**Hand-over note: partial-hand prosthesis for manual workers**

I visited a group of prosthetic clinics. Their wearers have lost all four fingers of the left hand but keep the thumb, and want to go back to workshop, farm and building work. They need a passive partial-hand prosthesis: four jointed fingers on a worn socket. About 200 hands a year.

**What the fingers must do**
- Be set by the other hand or against a table edge, and hold against opening in at least eight positions, from nearly straight to closed round a 20 mm handle.
- Let go with a push under 5 N when unloaded, or without the other hand when it is busy. Then open unaided, even palm down.
- Each finger, hooked on a 20 mm handle, carries 97 kg (950 N) once as an ultimate load. Sideways at the fingertip: 98 N.
- Five years at 200 grips a working day, so 250,000 cycles, with a 30 N pinch.

**Fit**
- Sample hand: 73 mm wide and 53 mm thick at the ball, 55 x 33 mm at the wrist. Each wearer comes with a scan.
- Knuckle joint to fingertip 70 to 90 mm, to meet the thumb.
- No wider than 95 mm round the palm. No more than 350 g complete.

**Use**
- Outdoors, -17 to 48 °C, dirty, rinsed under the tap.
- Whatever touches skin must suit ISO 10993.
- A clinic must be able to swap one finger in ten minutes with hand tools.

**Money and making**
- Works cost below €2,500 a hand.
- We are a small precision-parts shop. We have no laminating room, and there is no budget for steel moulds.

# The design

## What a 97 kg hook does to one finger

The rated case is one finger closed round a 20 mm handle. The handle rests 24.2 mm from the knuckle axis, so 950 N x 24.2 mm = 23 N m tries to open the finger. The hand is 73 mm wide, which puts the knuckles 18.5 to 20 mm apart across it. The whole lock must fit in a finger about 16 mm wide.

The pinch is small but comes 250,000 times. It decides the bearings and the corner radii.

## Holding 23 N m in a 16 mm finger

| Choice | Taken | Alternative | Why it loses |
|---|---|---|---|
| Holding | Rack and pawl | Friction joint | With two faces at 8 mm radius and friction 0.15 it needs 23,000 / (2 x 8 x 0.15) = 9.6 kN of clamping |
| Joints | One lock, three joints coupled by links | A lock in each joint | Twelve locks to release instead of four |
| Teeth | Three noses bearing at once, pitch 0.93 mm | One nose on the same teeth | 4,520 N / (5 x 0.57 mm) = 1,590 MPa, above the roughly 1,450 MPa yield of the hardened steel |
| Teeth | As above | One nose on a 2 mm pitch | The nose travels under 9 mm over the rack, which leaves five positions |
| Main link | Aluminium | The same shape in steel | About 12 g more in each finger, which takes my 304 g estimate past 350 g |

## Two crossed loops and one rack

The main link runs 40 mm from knuckle to middle joint. The middle segment is 18 mm, or 22 mm on the middle finger, and the tip adds 20 mm. A rack link runs from the palm side of the base to the tail of the middle link. A coupler runs from under the middle joint to a horn on the tip link. Both loops cross, so all three joints curl together.

The pawl sits on the main link and bears on the rack link, so one pawl locks everything. It drops in ten times between 12° and 76° of knuckle angle. The rack pin lies 8.25 mm from the knuckle axis, so it carries at least 23,000 / 8.25 = 2.8 kN. With the links' real directions I estimate 4.1 kN there, 3.9 kN in the knuckle pin and 4.5 kN in the pawl. The pawl's 3 mm pin, in double shear, then sees 4,520 / 14.1 = 320 MPa.

The three noses share 4,520 / (3 x 5 x 0.57) = 530 MPa on average. The teeth are undercut at 82°, so load draws the pawl in. The last two pitches are 0.01 mm longer, because the hook load tips the pawl onto its front nose.

## Letting go, and opening palm down

A ball plunger presses on a cam on the pawl. Before the cam's peak, at 11° of lift, it seats the pawl. Past the peak it holds the pawl clear, so the wearer taps the lever and need not keep pressing. With the other hand busy, the wearer bends the finger past its last lock. A set screw in the rack link then throws the pawl over the peak by 95°, where the fork meets its stop.

The return spring has eight coils of 0.8 mm wire and gives about 0.3 N mm a degree. As the finger comes nearly straight, a beak on the middle link tips the pawl back. That takes up to 17 N mm, the finger's weight palm down about 10 and the pivots about 3. With 110° of preload, less some settling, the spring gives about 32 N mm there. The margin is thin, so the mechanism must be kept oiled. These are estimates, so the torques have to be measured; if the spring falls short, it needs more preload.

## Getting the pull into the hand

The handle pulls the lower side of the base away from the socket, and the base rocks on its upper seat: 950 x 33.5 / 19.3 = 1.65 kN at the lower fixing. Two M2 screws near the top have almost no lever against that. So the base hangs by a 2.5 mm pin in a steel hook, and the screws only keep it there.

Hook, plate and a spade 7.4 mm wide are one steel anchor. One block of filled epoxy buries all four anchors and keys through slots in them and windows in the socket's ribs. We can't laminate, so the socket is printed nylon with a nominal 2.2 mm wall.

A 2 mm silicone liner covers the hand and runs on under the wrist strap, so only silicone lies against the worn hand. Four M2.5 screws hold it to the socket.

## Materials and processes at 800 fingers a year

| Pieces | Material | Process | What it asks of the shape |
|---|---|---|---|
| Base, main, middle and tip links | 7075-T6 | Milled, anodised | Few set-ups, cutter radii in slots |
| Rack link | 420, HRC 50 | Laser, teeth milled, hardened, bores ground | Flat 5 mm plate, 3 mm bores |
| Pawl | 420, HRC 50 | Milled, hardened, bore ground | Noses cut after tumbling, so edges stay sharp |
| Anchor | 420 | Milled, hardened | Slots for the resin |
| Anchor wings, couplers | 316 | Laser; wings also bent | Flat blanks |
| Covers, socket | PA12 | Powder printed | Clearances of 0.1 to 0.4 mm |
| Liner, tip pads | Silicone | Pressed in moulds | Must strip off a core |
| Bushes | Phosphor bronze | Turned, reamed | Plain rings |
| Coupler pins | 420 | Turned, hardened, ground | 4.8 mm long, so that their ends stay sunk |
| Spring sleeve | Acetal | Turned | Plain ring |
| Springs | 301 | Coiled | One spring for all fingers |

The cost aim and the missing mould budget decide the covers. Three cover shapes at 200 to 800 a year don't pay for steel moulds, so they are printed. The silicone moulds can't be steel either; their material has yet to be chosen. Pins (except the coupler's), screws, plungers, nuts and strap are bought. No pin runs in aluminium: knuckle, middle and end joints have bronze bushes, and the others run in steel.

There are no cables or hoses.

## Building, fitting and swapping a finger

1. Press the bushes into main and tip links. Pass the rack link through the main link; fit pawl and plunger.
2. Add coupler, middle link and tip link with their pins.
3. Press the hook pin into the base, put spring and sleeve in, press the knuckle bush through, and pin the base into the fork.
4. Fit covers and pad, then oil.
5. At the clinic, set the anchors in the socket, pour the resin, and fit liner and strap.
6. Hook each finger in, swing it up, bend it to uncover the screw seats, and drive two screws.

A swap undoes and repeats step 6 only.

## Verdicts, and where it is weakest

| Target | Verdict |
|---|---|
| Eight positions | Met: ten; only the return spring and the lightly sprung pawl resist closing, so a hand or a table edge can set them |
| Knuckle to tip 70 to 90 mm | Met: 77 mm, and 81 mm on the middle finger; whether they meet the thumb is to be tried on a wearer |
| Sample hand | Met in size: the liner is 73 x 53 mm inside at the ball and 55 x 33 mm at the wrist; comfort to be tested; other hands have yet to be drawn from their scans |
| Palm width 95 mm | Met: 83 mm |
| 350 g | Met on paper: the pieces add up to about 304 g; to be weighed |
| 950 N hook | Not met with the handle against the middle segment, where the pawl can give way (see below); nearer the knuckle, to be tested |
| 98 N sideways | To be tested |
| 250,000 cycles at 30 N | To be tested; I estimate 170 MPa in the main link's slot corners against a limit near 205 |
| Release under 5 N | To be tested; estimate 2 to 4 N |
| Release without the other hand; opening palm down | To be tested |
| -17 to 48 °C, dirt, rinsing | To be tested, also with grit in the teeth; the mechanism is open and needs oil after washing |
| ISO 10993 | To be tested on the chosen silicone |
| Ten-minute swap | To be tested; one hook, two screws |
| €2,500 | Not costed, so quotes have to come in before release; printed covers, bought hardware and one finger design in two lengths serve it |

I accept none of these weak spots as it stands:
- At 950 N the aluminium yields locally, at bore edges and slot corners. That load is for once, not for daily work. Whether the sections still hold has to be worked out, and weak ones thickened.
- The pawl is close to yield there too, so its strengthening must cover this case.
- A handle that lies further out, against the middle segment, adds nearly a fifth to the forces. That can take the pawl past yield and drop the load or the wearer, so before any hand goes to a wearer the pawl must be strengthened and hold 950 N in a pull test with the handle out there. I have yet to work out which section yields first, and whether a stronger stainless steel is enough or noses, rack and slot must be wider. The model still has the unstrengthened pawl.
- The noses share unevenly, and a tooth 0.005 mm off raises the peak stress, which has to be worked out before the tooth tolerance is set.
- The spade presses an estimated 60 to 87 MPa on the resin, so the potted socket needs its own pull test, at 48 °C, where epoxy is weaker; if it gives, the spade must be wider.

design.py (build123d, millimetres) builds the pieces and their assembly, and ends with product, the parts list, where each made piece names the folder of its shop programs. Its other words: bodies: what moves as one, the first standing still; joins: how the copies of a body hold; flexible: thin and springy; order: each copy with the way it comes from, and how far; show: about six seconds of the product at work; stands: false if it is held, hung or bolted down; in_place: wound, tied or threaded where it sits; yearly: how many are made in a year; spec: the ratings, loads, sizes and flows of such a product; turn: leaves its place by turning; tools: tool points with their payload. Part 1 of 2:

FILE: design.py
"""Partial-hand prosthesis: four passive ratcheting fingers on a socket, left hand."""
import cmath
import functools
import math
from bisect import bisect
from itertools import accumulate

from build123d import *


# A finger lies straight in its own frame: X toward the tip, Y to the back of the hand, Z across.
# Points of that plane are complex numbers; a width that ends in _HALF counts from the middle plane.


def turn(degrees):
    return cmath.rect(1, math.radians(degrees))


def angle(p):
    return math.degrees(cmath.phase(p))


def xy(p):
    return p.real, p.imag


# ---- Linkage: two crossed four-bars
B1, B2, B3 = 0j, 39.7 - 5.9j, 40 + 0j  # main link: knuckle, coupler, middle joint
A1, HOOK_PIN, PAWL_PIN = -2.7 - 7.8j, -8.3 - 10.9j, 16.2 + 5.9j
MIDDLE_DROOP = -19  # the middle and tip segments against the main link, finger straight
A2_ON_MIDDLE, D_ON_TIP = -11 + 0.5j, -6.9 + 4.5j
SHORT, LONG = 18, 22  # middle joint to end joint T; the middle finger is the longer size
A2 = B3 + A2_ON_MIDDLE * turn(MIDDLE_DROOP)
FULL_FLEXION = 95
BIG_PIN, LINK_PIN = 3, 2.5  # ISO 8734 m6; the rack link's pins are the big size, as no smaller bore can be ground
PINS = {"Knuckle pin": (BIG_PIN, 16), "Pawl pin": (BIG_PIN, 12), "Rack pin": (BIG_PIN, 10), "Tail pin": (BIG_PIN, 8), "Hook pin": (LINK_PIN, 10), "Link pin": (LINK_PIN, 8)}
COUPLER_PIN_L, COUPLER_PIN_EDGE = 4.8, 0.15  # made to length, so that its ends stay sunk as they pass between the middle link's cheeks
OVERSIZE, RUN, LEAD_IN = 0.005, 0.03, 0.25  # the middle of m6, a running bore over the pin's nominal size, and the chamfer at a bore's mouths
# Against stress corrosion the press is light and the links lie flat in the rolled plate; retaining compound holds and seals each pin
BIG_SEAT, LINK_SEAT = BIG_PIN - 0.01, LINK_PIN - 0.005
# No pin runs in aluminium: knuckle, middle joint and end joint have bronze bushes, pressed in and sealed likewise, and the other pins run in steel
KNUCKLE_BUSH, KNUCKLE_BUSH_L, LINK_BUSH, LINK_BUSH_L, BUSH_PRESS, BUSH_EDGE, BUSH_LEAD_IN = 4, 10.6, 3.5, 4.8, 0.025, 0.1, 0.2
LINK_HALF, SIDE_PLAY = 2.5, 0.1
SLOT_HALF = LINK_HALF + SIDE_PLAY
M2, M2_CORE, M2_CLEAR, M16, M16_CLEAR = 2, 1.6, 2.2, 1.6, 1.9
SET_POINT = 0.76 * M2  # across the flat point of a set screw

# ---- Ratchet; teeth, cam, spring and hinges run in food-safe mineral oil
FIRST_LOCK, LOCK_COUNT = 12, 10  # the knuckle angle at which the pawl first drops in, and how often it does
NOSES, NOSE_STEP = 3, 0.82 + 0.44j  # the pawl bears on three teeth at once; the step from nose to nose is the rack's pitch
LOCK_LAG = 4  # the pawl turns a little against the rack, so each pitch is set half a lock back, midway between the two locks that bear on it
NOSE_LEAD = 0.01  # the last two pitches are this much longer, so that the rear noses bear first: a hook load tips the pawl onto its front one
TREAD_TILT, TOOTH_ANGLE = 14, 82  # each tread rises toward the base, and its riser leans over it, so that load draws the nose in
PAWL_SEATED, PAWL_PEAK, PAWL_THROWN, PAWL_RELEASED = 1.3, 11, 15, 17  # lift from where its dogs land: on a tooth, at the cam's peak, by the release screw, on its heel
NOSE, NOSE_RELIEF, NOSE_L, UNDER_R = 25.4 + 4j, 14, 1, 2.1  # the front nose; the faces are upright, and lie flat on the last risers; the undersides clear the treads
FIRST_RISER, APPROACH_L, APPROACH_SLOPE = 0.6, 1.8, 60  # the front nose slides down this approach, which keeps the others off the first tooth; its slope counts from the treads
FOOT_L = 1.3  # the last tread lifts the rear nose, so that the others find no lock past the last one
RACK_EYE_R, RACK_HOLLOW = 2.5, 5.6  # the eyes keep the cut edge clear of the hook and of the middle link's yoke, and the hollow keeps it clear of the settled spring
RACK_BELLY, RACK_BELLY_R = 16.5 + 1.6j, 7.8  # under the last tooth, where a hook load bends it most
RACK_BOSS, RACK_BOSS_R, RACK_THROAT, RACK_THROAT_R = 10.5 - 0.9j, 8, 5 - 19.1j, 10  # deeper round the release screw, to make up for its hole, and hollow where it passes the anchor's hook
LEVER_CENTRE, LEVER_R, LEVER_T = -6.6 - 33j, 50.3, 1.3  # the lever's back is one arc
LEVER_TAIL, LEVER_WAIST, LEVER_DOG = 77.5, 58, 50  # as angles on that arc
LEVER_FLAT_HALF, LEVER_FACET = 3.5, 0.4
PADDLE_HALF, WAIST_HALF, DOG_HALF, WEB_HALF = 5, 3.5, 4.1, 1
LEVER_PLAN = [(2, PADDLE_HALF), (11.5, PADDLE_HALF), (17, WAIST_HALF), (22, WAIST_HALF), (25, DOG_HALF), (29, DOG_HALF)]
HUB_R, BELLY_R, CAM_R, CAM_REST_SLOPE, CAM_REST_L = 2.6, 3.3, 0.3, 25, 1.1
DOG_R = 0.8
DOG = LEVER_CENTRE + (LEVER_R - DOG_R) * turn(LEVER_DOG)
TOE, TOE_R, TOE_SLOPE, TOE_ROOT = 26.5 + 5j, 0.4, 14, 2.2  # each dog ends in a flat toe, which lies level under the beak when the pawl is released
STOP_GAP = 0.02
PLUNGER_D, PLUNGER_L, PLUNGER_BALL, PLUNGER_STROKE = 4, 9, 2.5, 0.8
PLUNGER_NOSE, PEAK_PUSH = 11 + 7.5j, 0.5  # it is screwed in until it meets the released pawl, and backed off a fifth of a turn
BALL_OUT = PLUNGER_NOSE + PLUNGER_STROKE - PLUNGER_BALL / 2
RELEASE_X, RELEASE_L = 10.5, 6  # the release screw in the rack link

# ---- Return spring
WIRE, COIL_R, COILS, COIL_PITCH, PRELOAD = 0.8, 4.3, 8, 0.82, 110  # as fitted in the straight finger; the preload lifts the finger and resets the pawl with the palm down
BASE_LEG, LINK_LEG = 4.6, 7
SLEEVE_D, SLEEVE_BORE, SLEEVE_L, SLEEVE_EDGE = 6.7, 4.2, 7.4, 0.2  # a tenth under the bore of the fully wound coil

# ---- Base and anchor, drawn in the seat's frame, which is turned so that the screws lie along X
SEAT_TILT = 13
A1_ON_SEAT, HOOK_ON_SEAT = A1 / turn(SEAT_TILT), HOOK_PIN / turn(SEAT_TILT)
SEAT_CENTRE, SEAT_R = -17.2 + 5.2j, 13
SEAT_X = SEAT_CENTRE.real + SEAT_R
BASE_FACE, BASE_TOP, BASE_CORNER, KNUCKLE_R = -0.4, 11.8, 3, 4.4
BASE_HALF, FOOT_HALF, BASE_STEP, WINDOW_HALF = 5.4, 5, -4.8, 3.9
WINDOW_FOOT, WINDOW_SILL, SILL_X = -5.4, -4.6, -2.5  # the window is deepest under the coil, and steps up to a sill over the rack pin's seat
WINDOW_TOP = ((-BASE_LEG + (COIL_R + WIRE / 2) * 1j) / turn(SEAT_TILT)).imag
SCREW_Y, SCREW_Z, SCREW_HEAD, SCREW_L = 8.6, 2.7, 3.8, 6
ANCHOR_T, ANCHOR_HALF, ANCHOR_TOP, ANCHOR_WRAP = 2, 6.5, 13, 76
KEY_W, KEY_Y, KEY_HALF, SIDE_KEY_Z, SIDE_KEY_Y = 1.6, 11.3, 4, 4.4, (2.5, -0.5)  # slots that the resin keys into
HOOK_HALF, HOOK_T, HOOK_LIP, HOOK_SLOT, HOOK_ROOT = 2.4, 1, 0.4, 2.6, 1.1
HOOK_BACK, HOOK_R = HOOK_ON_SEAT + 0.9 * turn(85), 3.1  # the hook thickens toward its root
HOOK_TURN = 22  # the finger hangs so far down as it is hooked in
SPADE_HALF, SPADE_FRONT, SPADE_ROOT, SPADE_TIP, SPADE_H = 3.7, 2.2, 3.2, 1.4, 8  # the plate ends in a spade, which takes the hook's pull into the resin
WING_T, WING_BEND, WING_KNEE, WING_L, WING_WRAP = 0.6, 1, 11.3, 5, 100  # the wings only set the anchor in its place
WING_HALF, WING_W, WING_WAIST = 6.5, 2.6, 2.5
POCKET_RISE, POCKET_PLAY, POCKET_L, HOOK_WAY_R = 15, 0.15, 32, 2.9  # the anchor's way in from inside the socket
# The resin runs through a window in each rib between two pockets, and into a recess in both outer walls
RIB_KEY, RIB_KEY_R = (-12.4 - 1.4j, -10.4 + 9.4j), 2.8
RIB_REACH = {"index": (1.8, 8), "ring": (8, 0), "little": (8, 1.8)}  # past the pocket, toward the thumb and away from it
ANCHOR_TURNS_AT = (70, 0, 2)  # in the middle of the empty socket

# ---- Main link
MAIN_HALF, TAPER_FROM, TAPER_TO, TAPER_BLEND = 8, 6, 22.1, 12
SHOULDER_HALF, SHOULDER_END, NECK_FROM, NECK_BLEND = 5, 31.2, 32.2, 1  # the cheeks keep their thickness to the end of the rack's slot
LAND_SLOPE = 26  # extension stop: the tail of the middle link lands flat on both shoulders
FORK_HALF, FORK_END = BASE_HALF + 0.15, 12.4
LEDGE, LEDGE_L, FOOT_R = 7.8 + 1.9j, 1.8, 1.5  # flexion stop: a ledge in each side of the fork lands flat on the base's foot
MAIN_SLOPE, CROWN_X, CROWN_R, MAIN_EDGE = 34, 14.7, 6, 0.5
BRIDGE_FROM, BRIDGE_TO, BRIDGE_UNDER, BOSS_TOP, BOSS_ROOT, BOSS_HALF = 4.5, 9.5, COIL_R + WIRE / 2, 10.4, 8.6, 2.9
PALM_RIB_FROM, PALM_RIB, PALM_RIB_R, PALM_RIB_HALF = 13 - 0.8j, 27.6 + 3.4j, 10, 4  # a rib deepens the neck on the palm side, where a hook load bends it most; it stands in from the flanks
RAMP, RAMP_TILT, RAMP_R = 22.3 - 5.1j, 33, 0.5  # the floor of the rack's slot follows the rack link, and has round corners
NECK_TOP, NECK_WEB_HALF = 1.1, 1.6  # the web on the neck is narrower than the slot, so that its roots keep off those corners
PAWL_PIN_HALF, CROOK = 6, 23.5 - 5.7j  # at the last lock a 20 mm handle bears here, on the rib
COUPLER_T, COUPLER_R, COUPLER_SLOT = 1.5, 2.2, 1.7
CLEVIS, CLEVIS_TILT = 42.7 - 1.5j, 29  # the floor of the coupler's slot
EYE_R, SMALL_EYE_R, BUSHED_EYE_R = 2.7, 2.4, 2.9

# ---- Middle and tip links
MIDDLE_HALF, CORNER_R, TAIL_EYE_R = 4, 1.1, 2.6
BEAK_R, BEAK_MEETS = 0.6, 8.5  # near this knuckle angle the beak meets the toes of the released pawl; it only tips the pawl back, and is clear of it in the straight finger
KEEL, KEEL_R, KEEL_END, KEEL_END_R, KEEL_PROUD = -0.5 - 7.6j, 3, -6.2 - 4.8j, 1.2, 0.3  # the cheeks stand proud of the cover's palm edges, so that a handle bears on metal; the end counts from T
COVER_SCREW_X, COVER_SCREW_L, COVER_SEAT, COVER_HEAD = -5.5, 6, 6.6, 3.2
YOKE_L, YOKE_UNDER, YOKE_TOP = 3.2, 0.6, 3
TIE_FROM, TIE_TO, TIE_TOP = 7, 3.9, -1.2  # the palmar tie, back from T
SPIGOT_L, HORN_SLOT_END, TIP_THREAD_L, TIP_DRILL_L = 11.4, -4.3, 5.5, 7.2

# ---- Covers
COVER_HALF, COVER_PLAY, TIP_CLEAR_R, NOTCH_HALF = 6.8, 0.15, 6.6, 2.9
PRINT_GAP, COVER_BOSS, COVER_KEY, COVER_KEY_HALF = 0.3, 4.4, 1, 1.4
COVER_RESTS = [(-11.4, -9.4), (5, 8)]  # the cover drops over the link, and its screw draws these ribs down on the cheeks
COVER_EDGE, GRIP_PROUD, GROOVE_W, GROOVE_DEEP, GROOVE_PITCH = 1, 0.3, 1.2, 0.5, 2.8
TIP_ROWS = [(-8, -7.6, 7.6, -4.4, 7.6, (2.7, 2.4), -1.6), (-1, -8.1, 8.1, -6, 8, (2.7, 2.4), -1.6), (20, -7.9, 7.9, -7.7, 7.3, (2.3, 2.4), -1.6)]
TIP_END, TIP_LIP, PAD_T, PAD_GROOVES, PAD_SEAM = (13, "dome"), 0.8, 1.8, 7, 0.5
PAD_LIP, PAD_LIP_W, PAD_PLUG = 0.5, 1.2, -2.3  # the pad's rim keys into an undercut, and its plug shuts the screw in
PAD_LINE = [(-9, 0.6), (0, -0.5), (6, 0.2), (13, 0.1), (23, 1.2)]
TIP_WALL, TIP_SCREW_L, TIP_HEAD, TIP_HEAD_L, KEY_PORT = 1.4, 6, 4.1, 2.3, 2

# ---- Socket and liner, along the hand from the knuckles to the wrist; Y toward the thumb, Z to the back
HAND_Z, HAND_TILT, CREST = 57, 16, 0.2  # the back is highest on the thumb side, by this share of its half width
SOCKET_ROWS = [(40, -41, 39, -21, 28, (2.4, 2.4), 0), (58, -41, 42, -27, 37, (2.2, 2.4), 0), (76, -40, 41, -24, 34, (2.2, 2.3), 0), (94, -40, 37, -22, 31, (2.3, 2.3), 0), (108, -39, 34, -23, 27, (2.3, 2.3), 0)]
# Outlines round the knuckles: above and below, an angle on the seat and a shift from there; the reach past the outer fingers; 1 for short steps, 0 for long
KNUCKLE_RINGS = [(12, (0, 0), 16, (0, 0), 8, 1), (2, (0, 0), 26, (0, 0), 9.5, 1), (0, (0, 3), 38, (0, 0), 10.2, 1), (0, (0, 6.2), 50, (0, 0), 10.4, 1), (0, (0, 9.4), 62, (0, 0), 10.6, 1),
                 (0, (-2.8, 10.4), 74, (0, -0.8), 10.8, 0.9), (0, (-8, 12.2), 90, (0, -3.3), 11.5, 0.3)]
COLUMNS, FLANK = [math.cos(math.pi * k / 96) for k in range(97)], 0.9  # places across the hand, and where its flanks begin
STEP = (6.8, 7.7)  # the step between two knuckles, from the middle of the forward one and of the one behind
# The socket's outside where it follows the wearer's hand, whose end is a dome
HAND_ROWS = [(20, -40, 39, -21, 27, (2.2, 2.4), 0), (60, -41, 41, -26, 36, (2.2, 2.4), 0), (76, -40, 40, -24, 34, (2.2, 2.3), 0), (96, -40, 36, -22, 30, (2.3, 2.3), 0), (126, -36, 28, -25, 17, (2.2, 2.2), 0)]
SOCKET_WALL, LINER_T, LINER_PLAY, SKIN, HAND_DOME = 2.2, 2, 0.1, 1, 22
# Four nuts are moulded into the liner, two in the palm (-1) and two in the back (1), and screwed to the socket
LINER_SCREWS = [(46, 13, -1), (46, -13, -1), (75, 18, 1), (75, -12, 1)]
M25, M25_CLEAR, LINER_SCREW_L, LINER_SCREW_SEAT = 2.5, 2.9, 4, 2
NUT_D, NUT_L, NUT_FLANGE, NUT_FLANGE_T, NUT_HOLE, NUT_HOLES = 6, 2, 16, 0.6, 3, 6
# Each flange lies outside the liner's full wall, in a pad for which a blister of the socket makes room; the hand's side stays smooth
NUT_PAD, BLISTER_R, BLISTER_TOP = [(NUT_D / 2 + 0.5, 0), (NUT_FLANGE / 2 + 0.8, -0.6), (14, -6)], 22, 3
PALM_HOLLOW = 1  # the flat flanges bridge the hollow of the palm, and stand so much further out there
# A hook-and-loop strap closes round the wrist behind the heel of the hand; a loop that is sewn to it takes the pull from a lug on the socket's back
STRAP_X, STRAP_W, STRAP_T, LOOP_W = 104, 20, 1, 15
LUG, LUG_L, LUG_T, LUG_EAR, LUG_PLAY = (95, 3, 1), 8, 3.2, 4, 0.3
LINER_TURNS_AT, LINER_TURN, LINER_DIP = (56, 0, -17), 24, 10  # the liner goes in from the palm side and is swung up, so that its pads drop into their blisters
TRIM_LINE = [(101, 44), (100, 24), (91, 4), (76, -6), (62, -15), (58, -32)]
THUMB, THUMB_L, THUMB_H, THUMB_FROM = 76, 40, 30, 18  # the opening for the wearer's thumb

# ---- The hand: knuckle (x, y, z), then splay, pitch and roll, the lock that holds it, and its size
FINGERS = {
    "index": ((-29.5, 3, 56.5), -12, -10, -5, 1, SHORT),
    "middle": ((-9.5, -6.5, 59.5), -1, -14, -6, 5, LONG),
    "ring": ((9, -3, 58), 5, -20, -5, 7, SHORT),
    "little": ((27.5, 10, 54.5), 8, -24, -5, 10, SHORT),
}


# ---- Geometry of the linkage
def crossing(a, ra, b, rb):
    """Where two circles cross, to the left of the line from a to b."""
    d = abs(b - a)
    x = (ra * ra - rb * rb + d * d) / (2 * d)
    return a + (b - a) / d * complex(x, math.sqrt(ra * ra - x * x))


def coupler_length(size):
    return abs(B3 + (size + D_ON_TIP) * turn(MIDDLE_DROOP) - B2)


def linkage(flexion, size=SHORT):
    """Each link's frame at this knuckle angle: its origin and the direction of its X."""
    main = turn(-flexion)
    a2 = crossing(A1, abs(A2 - A1), B3 * main, abs(A2_ON_MIDDLE))
    rack, middle = (a2 - A1) / (A2 - A1), (a2 - B3 * main) / A2_ON_MIDDLE
    t = B3 * main + size * middle
    d = crossing(B2 * main, coupler_length(size), t, abs(D_ON_TIP))
    pawl = main * turn(PAWL_SEATED)
    return {"seat": (0j, turn(SEAT_TILT)), "base": (0j, 1 + 0j), "main": (0j, main), "rack": (A1 - A1 * rack, rack), "pawl": (PAWL_PIN * (main - pawl), pawl),
            "middle": (B3 * main, middle), "tip": (t, (d - t) / D_ON_TIP), "coupler": (B2 * main, (d - B2 * main) / coupler_length(size))}


def carried(p, source, target, flexion):
    """A point of one link, seen from another."""
    frames = linkage(flexion)
    return (frames[source][0] + p * frames[source][1] - frames[target][0]) / frames[target][1]


def lock_angle(tooth):
    return LOCKS[tooth - 1]


def meeting(a, a_way, b, b_way):
    """Where two lines cross."""
    return a + a_way * ((b - a) / b_way).imag / (a_way / b_way).imag


def lifted(p, lift):
    """A point of the pawl, as the main link sees it."""
    return PAWL_PIN + (p - PAWL_PIN) * turn(lift)


def next_lock(lock):
    """The knuckle angle at which the front nose has gone on by the step between two noses."""
    front, second = (carried(tip, "pawl", "rack", lock - LOCK_LAG) for tip in NOSE_TIPS[:2])
    root = carried(NOSE, "pawl", "rack", lock) + second - front
    return bisect(range(100 * FULL_FLEXION), 0, key=lambda k: ((carried(NOSE, "pawl", "rack", k / 100) - root) / RISER).imag) / 100


TREAD, RISER = turn(180 - TREAD_TILT), turn(180 - TREAD_TILT - TOOTH_ANGLE)  # both run from a root
NOSE_TIPS = [NOSE - k * NOSE_STEP for k in range(NOSES)]
NOSE_ROOTS = [meeting(tip, 1j, before, turn(-NOSE_RELIEF)) for before, tip in zip(NOSE_TIPS, NOSE_TIPS[1:])]
LOCKS = list(accumulate(range(LOCK_COUNT - 1), lambda lock, _: next_lock(lock), initial=FIRST_LOCK))
ROOTS = [carried(NOSE, "pawl", "rack", lock) for lock in LOCKS] + [carried(NOSE_TIPS[k] - k * NOSE_LEAD, "pawl", "rack", LOCKS[-1]) for k in range(1, NOSES)]
CRESTS = [ROOTS[0] + FIRST_RISER * RISER] + [meeting(root, RISER, before, TREAD) for before, root in zip(ROOTS, ROOTS[1:])]
APPROACH = turn(APPROACH_SLOPE - TREAD_TILT)
STAIR_HEAD, STAIR_FOOT = CRESTS[0] + APPROACH_L * APPROACH, ROOTS[-1] + FOOT_L * TREAD
BEVEL = [meeting(CRESTS[0], APPROACH, root, side) for root, side in zip(ROOTS, (TREAD, RISER))]  # the approach also tops the tall second tooth, which would lift the pawl too near the cam's peak
UNDER = NOSE_TIPS[-1] + (NOSE_L + 1j * UNDER_R) * turn(180 - NOSE_RELIEF)  # the centre of the hollow behind the noses
_to_ball = BALL_OUT - PEAK_PUSH - PAWL_PIN
CAM_PEAK = lifted(PAWL_PIN + _to_ball * (1 - (PLUNGER_BALL / 2 + CAM_R) / abs(_to_ball)), -PAWL_PEAK)  # the centre of its round
LAND = A2 + TAIL_EYE_R * turn(-90 - LAND_SLOPE)  # where the tail's flat begins


def ball_push(lift):
    """How far the cam's peak holds the plunger's ball in."""
    peak = lifted(CAM_PEAK, lift) - BALL_OUT
    return math.sqrt((PLUNGER_BALL / 2 + CAM_R) ** 2 - peak.imag ** 2) - peak.real


def release_top():
    """The release screw is set so that it has thrown the pawl over the cam's peak at full flexion."""
    along = turn(angle(UNDER - PAWL_PIN) + math.degrees(math.asin((BELLY_R + UNDER_R) / abs(UNDER - PAWL_PIN))))  # the pawl's underside
    a, b = (carried(lifted(p, PAWL_THROWN), "main", "rack", FULL_FLEXION) for p in (PAWL_PIN - 1j * BELLY_R * along, UNDER + 1j * UNDER_R * along))
    return meeting(a, b - a, RELEASE_X - SET_POINT / 2, 1j).imag


# ---- Sketching
def belt(*wheels):
    """The outline of a belt run anticlockwise round (centre, radius); a negative radius is a hollow, 0 a corner."""
    ways = [turn(angle(q - p) + math.degrees(math.asin((r - s) / abs(q - p)))) for (p, r), (q, s) in zip(wheels, wheels[1:] + wheels[:1])]
    edges = []
    for k, (centre, r) in enumerate(wheels):
        before, after, (onward, s) = ways[k - 1], ways[k], wheels[(k + 1) % len(wheels)]
        start, end = centre - 1j * r * before, centre - 1j * r * after
        if abs(end - start) > 1e-6:
            sweep = math.copysign((math.copysign(1, r) * angle(after / before)) % 360, r)
            edges.append(Edge.make_three_point_arc(xy(start), xy(centre + (start - centre) * turn(sweep / 2)), xy(end)))
        edges.append(Edge.make_line(xy(end), xy(onward - 1j * s * after)))
    return Face(Wire(edges))


def corner_wheels(*corners):
    """The wheels that round a polygon through (x, y) or (x, y, radius), anticlockwise."""
    points = [complex(c[0], c[1]) for c in corners]
    rings = list(zip(points[-1:] + points[:-1], points, points[1:] + points[:1], [c[2] if len(c) > 2 else 0 for c in corners]))
    if sum((a.conjugate() * p).imag for a, p, _, _ in rings) < 0:
        rings = [(b, p, a, r) for a, p, b, r in rings[::-1]]
    wheels = []
    for a, p, b, r in rings:
        bend = angle((b - p) / (p - a))
        r = math.copysign(r, bend)
        wheels.append((p + 1j * r * turn(angle(p - a) + bend / 2) / math.cos(math.radians(bend / 2)), r))
    return wheels


def rounded_polygon(*corners):
    return belt(*corner_wheels(*corners))


def both_sides(*half):
    """A plan that is symmetric about its first axis, from the corners of one half."""
    return rounded_polygon(*half, *[(c[0], -c[1], *c[2:]) for c in half[::-1]])


def touching(point, slope, r, x):
    """The wheel of radius r at x whose belt runs through point, falling at slope; the metal lies below."""
    normal = turn(90 - slope)
    return complex(x, ((point / normal).real - r - x * normal.real) / normal.imag), r


def across(face, half):
    """A side view, extruded to both sides of the middle plane."""
    return Solid.extrude(face.moved(Pos(0, 0, -half)), (0, 0, 2 * half))


def upright(plan, y0, y1):
    """A plan (x, z), extruded from y0 to y1."""
    return Solid.extrude(plan.moved(Plane.XZ.offset(-y0).location), (0, y1 - y0, 0))


def lengthwise(section, x0, x1):
    """A section (y, z), extruded from x0 to x1."""
    return Solid.extrude(section.moved(Plane.YZ.offset(x0).location), (x1 - x0, 0, 0))


def pin_hole(at, d, half, mouth=LEAD_IN):
    """A reamed cross hole with a lead-in at both mouths."""
    r, far = d / 2, half + 0.8
    side = [(0, -far), (r + mouth + 0.8, -far), (r, mouth - half), (r, half - mouth), (r + mouth + 0.8, far), (0, far)]
    return Solid.revolve(Face(Wire.make_polygon([(u, 0, v) for u, v in side])), 360, Axis.Z).moved(Pos(*xy(at)))


def rod(start, way, d, length):
    return Solid.make_cylinder(d / 2, length, Plane(start, z_dir=way))


# ---- Lofted bodies
def section(x, y0, y1, z0, z1, n, mid, crest=0.0):
    """The outline across X at x: y0 to y1 wide at height mid, z0 to z1 high; n: 2 an ellipse, 3 full, (above, below); crest shifts the top along Y."""
    y, half, edges = (y0 + y1) / 2, (y1 - y0) / 2, []
    for high, power, shift in zip((z1 - mid, z0 - mid), n, (crest * half, 0)):
        turns = [k * math.pi / 400 for k in range(401)]
        rise = [abs(math.sin(t)) ** (2 / power) if 0 < k < 400 else 0 for k, t in enumerate(turns)]
        fine = [Vector(x, y + shift * r * r + half * math.copysign(abs(math.cos(t)) ** (2 / power), math.cos(t)), mid + high * r) for t, r in zip(turns, rise)]
        run = [0, *accumulate((b - a).length for a, b in zip(fine, fine[1:]))]
        spots = [(bisect(run, s := run[-1] * k / 12) - 1, s) for k in range(1, 12)]
        points = [fine[0], *(fine[i] + (fine[i + 1] - fine[i]) * ((s - run[i]) / (run[i + 1] - run[i])) for i, s in spots), fine[-1]]
        ways = [Vector(0, 0, way * high).normalized() * (run[-1] / 12) for way in (1, -1)]
        edges.append(Edge.make_spline(points, ways, parameters=list(range(13)), scale=False))
    return Wire(edges)


def closed_end(row, depth, how):
    """Rows that close an end over depth: a "dome", or "flat" with an edge of that radius."""
    x, y0, y1, z0, z1, n, mid = row
    y, out = (y0 + y1) / 2, []
    for f in (0.12, 0.2, 0.3, 0.4, 0.5, 0.6, 0.7, 0.8, 0.87, 0.93, 0.97, 0.99, 1):
        k, edge = (f, 0) if how == "dome" else (1, abs(depth) * (1 - f))
        out.append((x + depth * (1 - math.sqrt(1 - f * f)), y + (y0 - y) * k + edge, y + (y1 - y) * k - edge, mid + (z0 - mid) * k + edge, mid + (z1 - mid) * k - edge, n, mid))
    return out


def even(rows, count=22):
    """Rows at even steps, on curves that pass through the given ones and never overshoot them."""
    flat = [(*r[:5], *r[5], r[6]) for r in rows]
    steps = [math.hypot(b[0] - a[0], max(abs(v - u) for u, v in zip(a[1:5], b[1:5]))) for a, b in zip(flat, flat[1:])]
    rates = [[(v - u) / h for u, v in zip(a, b)] for a, b, h in zip(flat, flat[1:], steps)]
    slopes = [rates[0], *([2 * p * q / (p + q) if p * q > 0 else 0 for p, q in zip(a, b)] for a, b in zip(rates, rates[1:])), rates[-1]]
    out = []
    for i in range(count):
        s, k = i * sum(steps) / (count - 1), 0
        while k < len(steps) - 1 and s > steps[k]:
            s, k = s - steps[k], k + 1
        t, h = s / steps[k], steps[k]
        r = [(1 + 2 * t) * (1 - t) ** 2 * a + t * (1 - t) ** 2 * h * p + t * t * (3 - 2 * t) * b + t * t * (t - 1) * h * q for a, b, p, q in zip(flat[k], flat[k + 1], slopes[k], slopes[k + 1])]
        out.append((*r[:5], (r[5], r[6]), r[7]))
    return out


def laid(rows, wall=0.0, start=None, end=None):
    """The sections of a body, or of the room that lies wall inside it and runs out past its open ends."""
    if wall:
        near = [(rows[max(k - 1, 0)], rows[min(k + 1, len(rows) - 1)]) for k in range(len(rows))]
        rows = [(r[0], *(r[i] + wall * math.hypot(1, (b[i] - a[i]) / (b[0] - a[0])) * (1 if i % 2 else -1) for i in range(1, 5)), *r[5:]) for r, (a, b) in zip(rows, near)]
    for way, how in ((1, start), (-1, end)):
        first, rest = (rows[0], rows[1:]) if way > 0 else (rows[-1], rows[-2::-1])
        first = (first[0] + way * (wall if how else -min(wall, 1)), *first[1:])
        rows = ((closed_end(first, way * max(how[0] - wall, 1), how[1]) if how else [first]) + rest)[::way]
    return even(rows)


def body(rows, wall=0.0, start=None, end=None, at=Plane.XY, crest=0.0):
    """A smooth solid along X through rows (x, y0, y1, z0, z1, n, mid)."""
    return Solid.make_loft([at * section(*r, crest) for r in laid(rows, wall, start, end)])


DORSAL_UP = Plane((0, 0, 0), x_dir=(1, 0, 0), z_dir=(0, 1, 0))


# ---- Base
def base_outline():
    toe, instep = (carried(LEDGE - STOP_GAP * 1j + p, "main", "seat", FULL_FLEXION) for p in (LEDGE_L - FOOT_R * 1j, -1 + 2.2j))
    return belt((complex(BASE_FACE - 0.8, BASE_TOP - 0.8), 0.8), (complex(SEAT_X, BASE_TOP), 0), (SEAT_CENTRE, -SEAT_R), (HOOK_ON_SEAT, 2.4),
                (toe, FOOT_R), (instep, -2.2), (B1, KNUCKLE_R), (complex(BASE_FACE + 2.2, 7.7), -2.2))


def base_front():
    """The base's outline as the screws see it, (y, z)."""
    return both_sides((BASE_TOP, BASE_HALF, BASE_CORNER), (-14, BASE_HALF))


def base_window(foot):
    """The room for the spring, (y, z)."""
    return both_sides((WINDOW_TOP, WINDOW_HALF, 0.8), (foot, WINDOW_HALF, 1.6))


def make_base():
    with BuildPart() as base:
        add(across(base_outline(), BASE_HALF))
        add(lengthwise(base_front(), -16, 6), mode=Mode.INTERSECT)
        add([lengthwise(base_window(WINDOW_SILL), -16, SILL_X), lengthwise(base_window(WINDOW_FOOT), SILL_X, 6)], mode=Mode.SUBTRACT)
        add(lengthwise(both_sides((0, SLOT_HALF), (-14, SLOT_HALF)), -16, 6), mode=Mode.SUBTRACT)  # for rack link and hook
        with Locations((-6, BASE_STEP - 5, FOOT_HALF + 1), (-6, BASE_STEP - 5, -FOOT_HALF - 1)):
            Box(20, 10, 2, mode=Mode.SUBTRACT)
        add([pin_hole(B1, KNUCKLE_BUSH, BASE_HALF, BUSH_LEAD_IN), pin_hole(A1_ON_SEAT, BIG_SEAT, FOOT_HALF), pin_hole(HOOK_ON_SEAT, LINK_SEAT, FOOT_HALF)], mode=Mode.SUBTRACT)
        with Locations(Plane.YZ.offset(BASE_FACE + 1)), Locations((SCREW_Y, SCREW_Z), (SCREW_Y, -SCREW_Z)):
            CounterSinkHole(M2_CLEAR / 2, SCREW_HEAD / 2 + 1.2, counter_sink_angle=90, depth=7)  # ISO 14581 M2, flush with the face
    return base.part


def make_base_screw():
    """ISO 14581 M2 with a T6 socket; the origin lies in the top of the head."""
    cone = (SCREW_HEAD - M2) / 2
    with BuildPart() as screw:
        with BuildSketch(Plane.XZ):
            Polygon((0, 0), (0, -SCREW_L), (0.8, -SCREW_L), (M2 / 2, 0.2 - SCREW_L), (M2 / 2, -0.2 - cone), (SCREW_HEAD / 2, -0.2), (SCREW_HEAD / 2, 0), align=None)
        revolve(axis=Axis.Z)
        with BuildSketch():
            add(belt(*[wheel for k in range(6) for wheel in ((0.72 * turn(60 * k), 0.16), (0.94 * turn(60 * k + 30), -0.3))]))
        extrude(amount=-0.7, mode=Mode.SUBTRACT)
    return screw.part


# ---- Anchor
POCKET_WAY = turn(180 - POCKET_RISE)


def on_seat(degrees, r=SEAT_R):
    """A point of the seat's arc, so many degrees below where it leaves the flat."""
    return SEAT_CENTRE + r * turn(-degrees)


def anchor_outline(hooked=False):
    back, top = SEAT_R - ANCHOR_T, (ANCHOR_TOP - SEAT_CENTRE.imag) * 1j
    out = turn(angle(HOOK_ON_SEAT - SEAT_CENTRE))
    hook = [HOOK_ON_SEAT + p * out for p in (complex(-2.46, -HOOK_LIP), complex(-HOOK_SLOT / 2, -HOOK_LIP), complex(HOOK_SLOT / 2, -HOOK_LIP), complex(HOOK_SLOT / 2 + HOOK_T, -HOOK_LIP))]
    with BuildSketch() as side:
        with BuildLine():
            Polyline(*map(xy, (on_seat(0), on_seat(0) + top, on_seat(0, back) + top, on_seat(0, back))))
            Line(xy(on_seat(ANCHOR_WRAP, back)), xy(on_seat(ANCHOR_WRAP)))
            for r in (back, SEAT_R):
                CenterArc(xy(SEAT_CENTRE), r, 0, -ANCHOR_WRAP)
        make_face()
        if hooked:
            root = crossing(SEAT_CENTRE, SEAT_R + HOOK_ROOT, HOOK_BACK, HOOK_R + HOOK_ROOT)
            inward = (SEAT_CENTRE - root) / abs(SEAT_CENTRE - root)
            add(belt((hook[0] - 0.8 * out, 0), (hook[1], 0), (HOOK_ON_SEAT, -HOOK_SLOT / 2), (hook[2], 0), (hook[3], 0), (HOOK_BACK, HOOK_R),
                     (root + 1e-6 * (root - HOOK_BACK), -HOOK_ROOT), (root + HOOK_ROOT * 1.000001 * inward, 0), (root + (HOOK_ROOT + 0.8) * inward, 0)))
    return side.sketch.face()


def spade_outline():
    """Back along the pocket's floor from the plate's lower end, and up into the resin."""
    corners = [(-3, 2.6, 0), (0, 0, 0), (SPADE_FRONT + SPADE_ROOT, 0, 3), (SPADE_FRONT + SPADE_TIP, SPADE_H, 0.6), (SPADE_FRONT, SPADE_H, 0.6), (SPADE_FRONT, 2, 1.6), (-3, 4.6, 0)]
    return rounded_polygon(*[(*xy(on_seat(ANCHOR_WRAP) + complex(back, -up) * POCKET_WAY), r) for back, up, r in corners])


def anchor_keys():
    """The slots through the plate, (y, z)."""
    return [belt((complex(KEY_Y, -KEY_HALF), KEY_W / 2), (complex(KEY_Y, KEY_HALF), KEY_W / 2)),
            *[belt(*[(complex(y, side * SIDE_KEY_Z), KEY_W / 2) for y in SIDE_KEY_Y]) for side in (1, -1)]]


def make_anchor():
    with BuildPart() as anchor:
        add(across(anchor_outline(), ANCHOR_HALF))
        add([across(anchor_outline(hooked=True), HOOK_HALF), across(spade_outline(), SPADE_HALF)])
        add([lengthwise(slot, -12, 0) for slot in anchor_keys()], mode=Mode.SUBTRACT)
        add([rod((SEAT_X + 1, SCREW_Y, side * SCREW_Z), (-1, 0, 0), M2, ANCHOR_T + 2) for side in (1, -1)], mode=Mode.SUBTRACT)  # M2
    return anchor.part


def wings_front():
    """The X of the wings as the screws see it, (y, z)."""
    inner = WING_HALF - WING_W
    half = [(6.2, 0), (7.4, inner), (20, inner), (20, WING_HALF), (7.4, WING_HALF), (WING_WAIST, 2.8), (-2.4, WING_HALF), (-9, WING_HALF), (-9, inner), (-2.4, inner), (0.4, 0)]
    return rounded_polygon(*half, *[(y, -z) for y, z in half[-2:0:-1]])


def wings_outline():
    back, knee = SEAT_R - ANCHOR_T, complex(SEAT_X - ANCHOR_T - WING_T - WING_BEND, WING_KNEE)
    bend = 90 - POCKET_RISE
    with BuildSketch() as side:
        with BuildLine():
            tips = []
            for r, s in ((back, WING_BEND + WING_T), (back - WING_T, WING_BEND)):
                CenterArc(xy(SEAT_CENTRE), r, 0, -WING_WRAP)
                Line(xy(on_seat(0, r)), xy(knee + s))
                CenterArc(xy(knee), s, 0, bend)
                tips.append(knee + (s + WING_L * 1j) * turn(bend))
                Line(xy(knee + s * turn(bend)), xy(tips[-1]))
            Line(*map(xy, tips))
            Line(xy(on_seat(WING_WRAP, back)), xy(on_seat(WING_WRAP, back - WING_T)))
        make_face()
    return side.sketch.face()


def make_anchor_wings():
    with BuildPart() as wings:
        add(across(wings_outline(), WING_HALF + 1))
        add(lengthwise(wings_front(), -30, 0), mode=Mode.INTERSECT)
    return wings.part


def pocket_outline():
    """The anchor and its wings, swept back toward the wrist; the front is the anchor's own face."""
    corner, wrap = complex(SEAT_X, ANCHOR_TOP + 2 * POCKET_PLAY), ANCHOR_WRAP + 6 * POCKET_PLAY
    ends = [p + POCKET_WAY * (POCKET_L - ((p - SEAT_CENTRE) / POCKET_WAY).real) for p in (corner, on_seat(wrap))]
    ends[0] += 0.02 * (corner - ends[0]) * 1j  # draft
    with BuildSketch() as side:
        with BuildLine():
            Polyline(*map(xy, (on_seat(0), corner, *ends, on_seat(wrap))))
            CenterArc(xy(SEAT_CENTRE), SEAT_R, 0, -wrap)
        make_face()
    return side.sketch.face()


def seat_window():
    """The opening in the socket's skin through which the base meets its anchor."""
    side = belt((complex(SEAT_X - 1, BASE_TOP + 0.2), 0), (SEAT_CENTRE, 0), (on_seat(ANCHOR_WRAP + 10, 11), 0), (on_seat(ANCHOR_WRAP + 10, 19), 0), (4 - 14j, 0), (complex(4, BASE_TOP + 0.2), 0))
    return across(side, 8) & lengthwise(both_sides((BASE_TOP + 0.15, BASE_HALF + 0.15, BASE_CORNER), (-16, BASE_HALF + 0.15)), -20, 6)


def resin_room(finger):
    """The anchor's pocket, its hook's way in as far as the window, and the key in the ribs."""
    half = ANCHOR_HALF + POCKET_PLAY
    hook_way = across(belt((HOOK_ON_SEAT, HOOK_WAY_R), (HOOK_ON_SEAT + (POCKET_L + 4) * POCKET_WAY, HOOK_WAY_R)), HOOK_HALF + 2 * POCKET_PLAY)
    room = across(pocket_outline(), half) + (hook_way - seat_window())
    if finger in RIB_REACH:
        before, after = RIB_REACH[finger]
        room += across(belt(*[(p, RIB_KEY_R) for p in RIB_KEY]), half + (before + after) / 2).moved(Pos(0, 0, (before - after) / 2))
    return room


# ---- Main link
def main_outline():
    rest = DOG - (DOG_R + STOP_GAP) * turn(90 - MAIN_SLOPE)  # the dogs land here under overload
    land = LAND - STOP_GAP * turn(90 - LAND_SLOPE)
    hollow = meeting(rest + 6 * turn(90 - MAIN_SLOPE), turn(-MAIN_SLOPE), land + 6 * turn(90 - LAND_SLOPE), turn(-LAND_SLOPE))
    return belt((B1, 3.6), (11 - 21j, -20), (B2, SMALL_EYE_R), (B3, BUSHED_EYE_R), touching(land, LAND_SLOPE, -2.4, 34.5), (hollow, -6), touching(rest, MAIN_SLOPE, CROWN_R, CROWN_X))


def neck_outline():
    """The web that fills the hollow behind the middle joint, between the cheeks of the middle link."""
    return belt((B3, BUSHED_EYE_R), (35.6 + 2.6j, -2.1), (complex(29, NECK_TOP), 0), (33 - 4j, 0), (B3 - 3j, 0))


def palm_rib_outline():
    """It rises out of the hollow behind the fork, and runs out in the coupler's eye."""
    return belt((PALM_RIB_FROM, 0), (PALM_RIB, PALM_RIB_R), (B2, SMALL_EYE_R), (complex(29, NECK_TOP), 0))


def main_plan():
    return both_sides((-8, MAIN_HALF), (TAPER_FROM, MAIN_HALF, TAPER_BLEND), (TAPER_TO, SHOULDER_HALF, TAPER_BLEND), (48, SHOULDER_HALF))


def neck_reliefs():
    """The room for the middle link's cheeks, (x, z)."""
    out = 2 * SHOULDER_HALF - LINK_HALF
    return [rounded_polygon((2 * SHOULDER_END - NECK_FROM, s * out), (NECK_FROM, s * LINK_HALF, NECK_BLEND), (50, s * LINK_HALF), (50, s * out)) for s in (1, -1)]


def boss_outline():
    return rounded_polygon((BRIDGE_FROM, BRIDGE_UNDER), (BRIDGE_TO + 3, BRIDGE_UNDER), (BRIDGE_TO + 3, BOSS_ROOT), (BRIDGE_TO, BOSS_ROOT, CORNER_R), (BRIDGE_TO, BOSS_TOP), (BRIDGE_FROM, BOSS_TOP, 0.8))


def fork_plan():
    """The room for the base and the slot for rack link and pawl."""
    return both_sides((-8, FORK_HALF), (FORK_END, FORK_HALF, 1.6), (FORK_END + 1.2, SLOT_HALF), (RAMP.real - 0.4, SLOT_HALF))


def spring_bay():
    """Behind the ledges the fork is open up to the bridge."""
    return both_sides((-8, FORK_HALF), (LEDGE.real, FORK_HALF, 1.6))


def fork_windows():
    """What is open from back to palm, behind and before the plunger's bridge."""
    return [both_sides((-8, FORK_HALF), (BRIDGE_FROM, FORK_HALF)), both_sides((BRIDGE_TO, SLOT_HALF, 1.6), (RAMP.real - 0.4, SLOT_HALF))]

def make_main_link():
    along_clevis = turn(CLEVIS_TILT)
    with BuildPart() as link:
        add(across(main_outline(), MAIN_HALF + 1))
        add(upright(main_plan(), -12, 12), mode=Mode.INTERSECT)
        chamfer([e for e in link.edges() if min(abs(v.Z) for v in e.vertices()) > 2 and e.vertices()[0].Z * e.vertices()[-1].Z > 0 and abs((e @ 0 - e @ 1).X) > 1e-3], MAIN_EDGE)
        add(across(palm_rib_outline(), PALM_RIB_HALF))
        add([upright(plan, -12, 12) for plan in neck_reliefs()], mode=Mode.SUBTRACT)
        add([across(boss_outline(), BOSS_HALF), across(neck_outline(), NECK_WEB_HALF)])
        add([upright(plan, -12, 12) for plan in fork_windows()], mode=Mode.SUBTRACT)
        add([upright(fork_plan(), -12, LEDGE.imag), upright(spring_bay(), -12, BRIDGE_UNDER)], mode=Mode.SUBTRACT)
        add(lengthwise(both_sides((0, SLOT_HALF, RAMP_R), (12, SLOT_HALF)), -5, 14).moved(Pos(*xy(RAMP)) * Rot(0, 0, RAMP_TILT)), mode=Mode.SUBTRACT)
        add(across(rounded_polygon(*[xy(CLEVIS + p * along_clevis) for p in (-14, 4, 4 - 8j, -14 - 8j)]), COUPLER_SLOT / 2), mode=Mode.SUBTRACT)
        add([pin_hole(B1, BIG_SEAT, MAIN_HALF), pin_hole(PAWL_PIN, BIG_SEAT, PAWL_PIN_HALF),
             pin_hole(B3, LINK_BUSH, LINK_HALF, BUSH_LEAD_IN), pin_hole(B2, LINK_SEAT, LINK_HALF)], mode=Mode.SUBTRACT)
        add(rod((BRIDGE_FROM - 1, PLUNGER_NOSE.imag, 0), (1, 0, 0), PLUNGER_D, BRIDGE_TO - BRIDGE_FROM + 2), mode=Mode.SUBTRACT)  # M4
    return link.part


# ---- Rack link
def rack_outline(toothed=True):
    teeth = [p for pair in zip(CRESTS, ROOTS) for p in pair] if toothed else CRESTS
    teeth = [q for p in teeth for q in (BEVEL if p == CRESTS[1] else [p])]
    return belt((A1, RACK_EYE_R), (RACK_THROAT, -RACK_THROAT_R), (RACK_BOSS, RACK_BOSS_R), (RACK_BELLY, RACK_BELLY_R), (A2, RACK_EYE_R), *[(p, 0) for p in (STAIR_HEAD, *teeth, STAIR_FOOT)], (B1, -RACK_HOLLOW))


def make_rack_link():
    with BuildPart() as link:
        add(across(rack_outline(), LINK_HALF))
        add([pin_hole(p, BIG_PIN + RUN, LINK_HALF) for p in (A1, A2)], mode=Mode.SUBTRACT)
        add(rod((RELEASE_X, -11, 0), (0, 1, 0), M2, 12), mode=Mode.SUBTRACT)  # M2
    return link.part


# ---- Pawl
def on_lever(degrees, depth=0.0):
    return LEVER_CENTRE + (LEVER_R - depth) * turn(degrees)


def lever_outline():
    """The lever's plate with its round tail; it thickens into the dogs."""
    r, flat = LEVER_T / 2, turn(180 - TOE_SLOPE)
    with BuildSketch() as side:
        with BuildLine():
            for depth in (0, LEVER_T):
                CenterArc(xy(LEVER_CENTRE), LEVER_R - depth, LEVER_DOG, LEVER_TAIL - LEVER_DOG)
            CenterArc(xy(on_lever(LEVER_TAIL, r)), r, LEVER_TAIL, 180)
            Line(xy(on_lever(LEVER_DOG)), xy(on_lever(LEVER_DOG, LEVER_T)))
        make_face()
        add(belt((DOG, DOG_R), (TOE, TOE_R), (TOE + (2.6 - TOE_R * 1j) * flat, 0), (on_lever(LEVER_DOG + 4, LEVER_T - 0.1), 0)))
        fillet(side.vertices().sort_by_distance(xy(TOE + (1.2 - TOE_R * 1j) * flat))[0], TOE_ROOT)
    return side.sketch.face()


def web_outline():
    """The web under the lever: noses, cam, the heel that lands on the plunger's boss, and the belly that the release screw lifts."""
    heel = lifted(complex(BRIDGE_TO, BOSS_TOP), -PAWL_RELEASED)
    rest = turn(angle(CAM_PEAK - PAWL_PIN) - CAM_REST_SLOPE)  # the cam's released face looks this way
    hollow = CAM_PEAK + (CAM_R + CORNER_R - 1j * CAM_REST_L) * rest
    noses = [NOSE, *[p for pair in zip(NOSE_ROOTS, NOSE_TIPS[1:]) for p in pair]]
    return belt(*[(p, 0) for p in noses[::-1]], (NOSE + 0.8j, 0), (on_lever(55, 0.6), 0), (on_lever(62, 0.6), 0), (on_lever(69, 0.6), 0), (on_lever(75.5, 0.6), 0), (on_lever(75.5, LEVER_T), 0),
                (heel, 0), (hollow, -CORNER_R), (CAM_PEAK, CAM_R), (PAWL_PIN, BELLY_R), (UNDER, -UNDER_R))


def pawl_wide_outline():
    """Where the web has the rack's full width: the hub and the noses."""
    return belt((PAWL_PIN, HUB_R), (NOSE + 1 - 1.5j, 0), (NOSE + 1 + 3j, 0), (PAWL_PIN + 5j + 1, 0))


def lever_plan():
    return both_sides(*[(x, half, 5 if 0 < k < len(LEVER_PLAN) - 1 else 0) for k, (x, half) in enumerate(LEVER_PLAN)])


def nose_face():
    """Two points on the face between the dogs, from below to above."""
    return [NOSE - 2j, NOSE + 4j]


def make_pawl():
    fall = LEVER_FACET / (PADDLE_HALF - LEVER_FLAT_HALF)
    facet = [(LEVER_R - LEVER_FACET - fall, PADDLE_HALF + 1), (LEVER_R + fall, LEVER_FLAT_HALF - 1), (LEVER_R + fall, PADDLE_HALF + 1)]
    with BuildPart() as pawl:
        add(across(lever_outline(), PADDLE_HALF + 0.5))
        add(upright(lever_plan(), 0, 20), mode=Mode.INTERSECT)
        add(across(web_outline(), WEB_HALF))
        add(across(web_outline(), LINK_HALF) & across(pawl_wide_outline(), LINK_HALF + 1))
        for side in (1, -1):
            cut = Solid.revolve(Face(Wire.make_polygon([(r, 0, side * z) for r, z in facet])), 90 - LEVER_WAIST, Axis.Z)
            add(cut.moved(Pos(*xy(LEVER_CENTRE)) * Rot(0, 0, LEVER_WAIST)), mode=Mode.SUBTRACT)
        add(across(rounded_polygon(*map(xy, nose_face()), *[xy(p + 5) for p in nose_face()[::-1]]), SLOT_HALF), mode=Mode.SUBTRACT)
        add(pin_hole(PAWL_PIN, BIG_PIN + RUN, LINK_HALF), mode=Mode.SUBTRACT)
    return pawl.part


# ---- Middle link, coupler, tip link
def middle_outline(size):
    beak = carried(lifted(TOE + (TOE_R + BEAK_R) * turn(90 - TOE_SLOPE), PAWL_RELEASED), "main", "middle", BEAK_MEETS)
    throat = crossing(A2_ON_MIDDLE, TAIL_EYE_R + CORNER_R + 0.05, beak, BEAK_R + CORNER_R + 0.6)  # clear of the toes
    land_end = carried(LAND + (6 - 1.6j) * turn(-LAND_SLOPE), "main", "middle", 0)
    keel = corner_wheels((-6, -3.2), (*xy(KEEL), KEEL_R), (*xy(size + KEEL_END), KEEL_END_R), (size - 5.4, -3.1, 1.6), (size, -2.9))[1:-1]
    return belt((A2_ON_MIDDLE, TAIL_EYE_R), (land_end, -1.6), *keel, (size + 0j, 2.9), (size - 10 - 5.7j, 10), (beak + 0.9 + 0.3j, 1), (beak, BEAK_R), (throat, -CORNER_R))


def middle_holes(size):
    return [(A2_ON_MIDDLE, BIG_SEAT), (0j, LINK_SEAT), (size + 0j, LINK_SEAT)]


def middle_windows(size):
    """The three openings between the cheeks, from back to palm."""
    ends = [(-18, COVER_SCREW_X - YOKE_L / 2), (COVER_SCREW_X + YOKE_L / 2, size - TIE_FROM), (size - TIE_TO, size + 7)]
    return [both_sides((a, SLOT_HALF, CORNER_R), (b, SLOT_HALF, CORNER_R)) for a, b in ends]


def make_middle_link(size=SHORT):
    with BuildPart() as link:
        add(across(middle_outline(size), MIDDLE_HALF))
        add([upright(plan, -9, 6) for plan in middle_windows(size)], mode=Mode.SUBTRACT)
        add(upright(both_sides((-12, SLOT_HALF), (0, SLOT_HALF)), -9, YOKE_UNDER), mode=Mode.SUBTRACT)
        add(upright(both_sides((-12, SLOT_HALF), (0, SLOT_HALF)), YOKE_TOP, 6), mode=Mode.SUBTRACT)
        add(upright(both_sides((4, SLOT_HALF), (size, SLOT_HALF)), TIE_TOP, 6), mode=Mode.SUBTRACT)
        add([pin_hole(p, d, MIDDLE_HALF) for p, d in middle_holes(size)], mode=Mode.SUBTRACT)
        add(rod((COVER_SCREW_X, 0, 0), (0, 1, 0), M16, 6), mode=Mode.SUBTRACT)  # M1.6
    return link.part


def make_long_middle_link():
    return make_middle_link(LONG)


def coupler_outline(size):
    return belt((0j, COUPLER_R), (coupler_length(size) + 0j, COUPLER_R))


def make_coupler(size=SHORT):
    with BuildPart() as coupler:
        add(across(coupler_outline(size), COUPLER_T / 2))
        with Locations((0, 0), (coupler_length(size), 0)):
            Hole((LINK_PIN + RUN) / 2)
    return coupler.part


def make_long_coupler():
    return make_coupler(LONG)


def make_coupler_pin():
    with BuildPart() as pin:
        Cylinder((LINK_PIN + OVERSIZE) / 2, COUPLER_PIN_L, align=(Align.CENTER, Align.CENTER, Align.MIN))
        chamfer(pin.edges().filter_by(GeomType.CIRCLE), COUPLER_PIN_EDGE)
    return pin.part


def make_bush(bore, seat, length):
    """Its bore is reamed again once it is pressed in."""
    with BuildPart() as bush:
        Cylinder((seat + BUSH_PRESS) / 2, length)
        Hole((bore + RUN) / 2)
        chamfer(bush.edges().filter_by(GeomType.CIRCLE), BUSH_EDGE)
    return bush.part


def make_knuckle_bush():
    """It runs through both cheeks of the base, so that the pin bears over the whole width."""
    return make_bush(BIG_PIN, KNUCKLE_BUSH, KNUCKLE_BUSH_L)


def make_link_bush():
    return make_bush(LINK_PIN, LINK_BUSH, LINK_BUSH_L)


def tip_link_outline():
    r = 0.4
    return belt((0j, EYE_R), (complex(SPIGOT_L - r, r - EYE_R), r), (complex(SPIGOT_L - r, EYE_R - r), r), (complex(1.4, EYE_R + 2.2), -2.2), (D_ON_TIP, SMALL_EYE_R))


def make_tip_link():
    with BuildPart() as link:
        add(across(tip_link_outline(), LINK_HALF))
        with Locations((HORN_SLOT_END - 4, D_ON_TIP.imag)):
            Box(8, 14, COUPLER_SLOT, mode=Mode.SUBTRACT)
        add([pin_hole(0j, LINK_BUSH, LINK_HALF, BUSH_LEAD_IN), pin_hole(D_ON_TIP, LINK_SEAT, LINK_HALF)], mode=Mode.SUBTRACT)
        add([rod((SPIGOT_L, 0, 0), (-1, 0, 0), M2, TIP_THREAD_L), rod((SPIGOT_L, 0, 0), (-1, 0, 0), M2_CORE, TIP_DRILL_L)], mode=Mode.SUBTRACT)  # M2
    return link.part


# ---- Covers
def cover_barrel(half, size):
    """The cover's bulging flanks."""
    side = [(-10, half - 1.1), (0.5, half), (10, half - 0.9)]
    arcs = [Edge.make_three_point_arc(*[(y, s * z) for y, z in side]) for s in (1, -1)]
    return lengthwise(Face(Wire([*arcs, *[Edge.make_line((y, z), (y, -z)) for y, z in side[::2]]])), -18, size)


def make_middle_cover(size=SHORT):
    t, inner = size, MIDDLE_HALF + COVER_PLAY
    ridge = [(-17, 3.8), (-9, 7.1), (t - 9, 8.2), (t, 7.4)]  # the crest of the back
    flank = rounded_polygon((-15, -0.4, 2), (*xy(KEEL + KEEL_PROUD * 1j), KEEL_R), (*xy(t + KEEL_END + KEEL_PROUD * 1j), KEEL_END_R), (t - TIP_CLEAR_R - 0.5, 0.6, 4), (t - 3.7, 4.6, 1.5), (t - 3.7, 11), (-9, 11), (-14.3, 3.6, 2))
    grip = rounded_polygon((-5.6, -2.9, 1), (-0.2, -6.2, 2), (t - 7.3, -3.9, 0.8), (t - 8.2, 1.6, 1.2), (2, 2.2, 20), (-3.6, 1.4, 1))
    with BuildPart() as cover:
        for x, top in ridge:
            with BuildSketch(Plane.YZ.offset(x)):
                with BuildLine():
                    crown = ThreePointArc((top - 2.8, -7.5), (top, 0), (top - 2.8, 7.5))
                    Polyline(crown @ 1, (-9, 7.5), (-9, -7.5), crown @ 0)
                make_face()
        loft(ruled=True)
        fillet([e for e in cover.edges().filter_by(GeomType.CIRCLE) if ridge[0][0] + 1 < e.center().X < t - 1], 9)
        add(cover_barrel(COVER_HALF, size), mode=Mode.INTERSECT)
        add(across(flank, 8), mode=Mode.INTERSECT)
        fillet([e for e in cover.edges() if (e @ 0).Z * (e @ 1).Z > 16 and abs((e @ 0 - e @ 1).Z) < 2], COVER_EDGE)
        add(across(grip, 8) & cover_barrel(COVER_HALF + GRIP_PROUD, size))
        ribs = [across(belt((complex(x + 1.2, -8), GROOVE_W / 2), (complex(x, 0.4), GROOVE_W / 2)), 8) for x in (k * GROOVE_PITCH - 2.6 for k in range(int((t - 4) / GROOVE_PITCH)))]
        add([rib - cover_barrel(COVER_HALF + GRIP_PROUD - GROOVE_DEEP, size) for rib in ribs], mode=Mode.SUBTRACT)
        add(across(rounded_polygon((-18, -10), (t, -10), (t, 4.7), (t - 10, 4.7), (-11.4, 4), (-11.4, 9), (-18, 9)), inner), mode=Mode.SUBTRACT)
        add(across(rounded_polygon((-18, -10), (-9, -10), (-11.4, 4), (-11.4, 9), (-18, 9)), inner + PRINT_GAP), mode=Mode.SUBTRACT)  # clear of the dogs
        shoulder = [LAND + (PRINT_GAP * 1j - 5) * turn(-LAND_SLOPE), meeting(LAND + PRINT_GAP * 1j * turn(-LAND_SLOPE), turn(-LAND_SLOPE), NECK_FROM, 1j), NECK_FROM - 8j]
        add(across(rounded_polygon(*[xy(carried(p, "main", "middle", 0)) for p in shoulder]), SHOULDER_HALF + PRINT_GAP), mode=Mode.SUBTRACT)  # and of the main link's shoulders
        add(rod((COVER_SCREW_X, YOKE_TOP, 0), (0, 1, 0), COVER_BOSS, 2))
        with Locations(*[(COVER_SCREW_X + s * (YOKE_L / 2 + COVER_PLAY + COVER_KEY / 2), YOKE_TOP - COVER_KEY, 0) for s in (1, -1)]):
            Box(COVER_KEY, 3.2, 2 * COVER_KEY_HALF, align=(Align.CENTER, Align.MIN, Align.CENTER))  # two keys straddle the yoke
        add(across(rounded_polygon((t - 17, 0), (t, 0), (t, 7), (t - 8.7, 7), (t - 13.6, 4)), NOTCH_HALF), mode=Mode.SUBTRACT)
        add(upright(both_sides((t - 8.7, NOTCH_HALF, 1.2), (t, NOTCH_HALF)), 5, 12), mode=Mode.SUBTRACT)
        rests = [lengthwise(rounded_polygon((1, s * NOTCH_HALF), (4.8, s * NOTCH_HALF), (4.8, s * inner), (1, s * inner)), *ends) for s in (1, -1) for ends in COVER_RESTS]
        add([rest - across(middle_outline(size), 8) for rest in rests])
        with Locations(Plane((COVER_SCREW_X, COVER_SEAT + 2, 0), z_dir=(0, 1, 0))):
            CounterBoreHole(M16_CLEAR / 2, COVER_HEAD / 2, 2, depth=8)  # M1.6 button head
    return cover.part


def make_long_middle_cover():
    return make_middle_cover(LONG)


@functools.cache
def tip_body(wall=0.0):
    return body(TIP_ROWS, wall, end=TIP_END, at=DORSAL_UP)


def palmar_side(below=0.0):
    """All that lies on the pad's side of the seam."""
    line = [(x, y - below) for x, y in PAD_LINE]
    corners = [line[-1], (line[-1][0], -14), (line[0][0], -14), line[0]]
    return across(Face(Wire([Edge.make_spline([Vector(p) for p in line]), *[Edge.make_line(a, b) for a, b in zip(corners, corners[1:])]])), 12)


@functools.cache
def pad_core():
    """What the pad wraps: the cover's belly, the undercut along its rim, and the slot for the plug."""
    slot = Solid.make_box(TIP_HEAD_L, 8, TIP_HEAD, Plane((SPIGOT_L + TIP_WALL, PAD_PLUG - 8, -TIP_HEAD / 2)))
    return tip_body(PAD_T + PAD_LIP) + (tip_body(PAD_T) & palmar_side(PAD_LIP_W)) - slot


def tip_reliefs():
    """What the fingertip gives up to the middle segment as it swings, and the port for the key."""
    rear = rounded_polygon((-12, 12), (-3.1, 12), (-3.4, 4.2, 3), (-5.9, 0.6, 4), (-4.8, -3.4, 4), (1.6, -6.6, 3), (1.6, -12), (-12, -12))
    swing = belt((0j, 3.3), (-2.6 + 3.6j, 1), (-12 + 5j, 0), (-12 - 12j, 0), (-1.4 - 12j, 0))
    return [across(rear, 10), across(swing, MIDDLE_HALF + SIDE_PLAY + PRINT_GAP), rod((SPIGOT_L, 0, 0), (1, 0, 0), KEY_PORT, 12)]
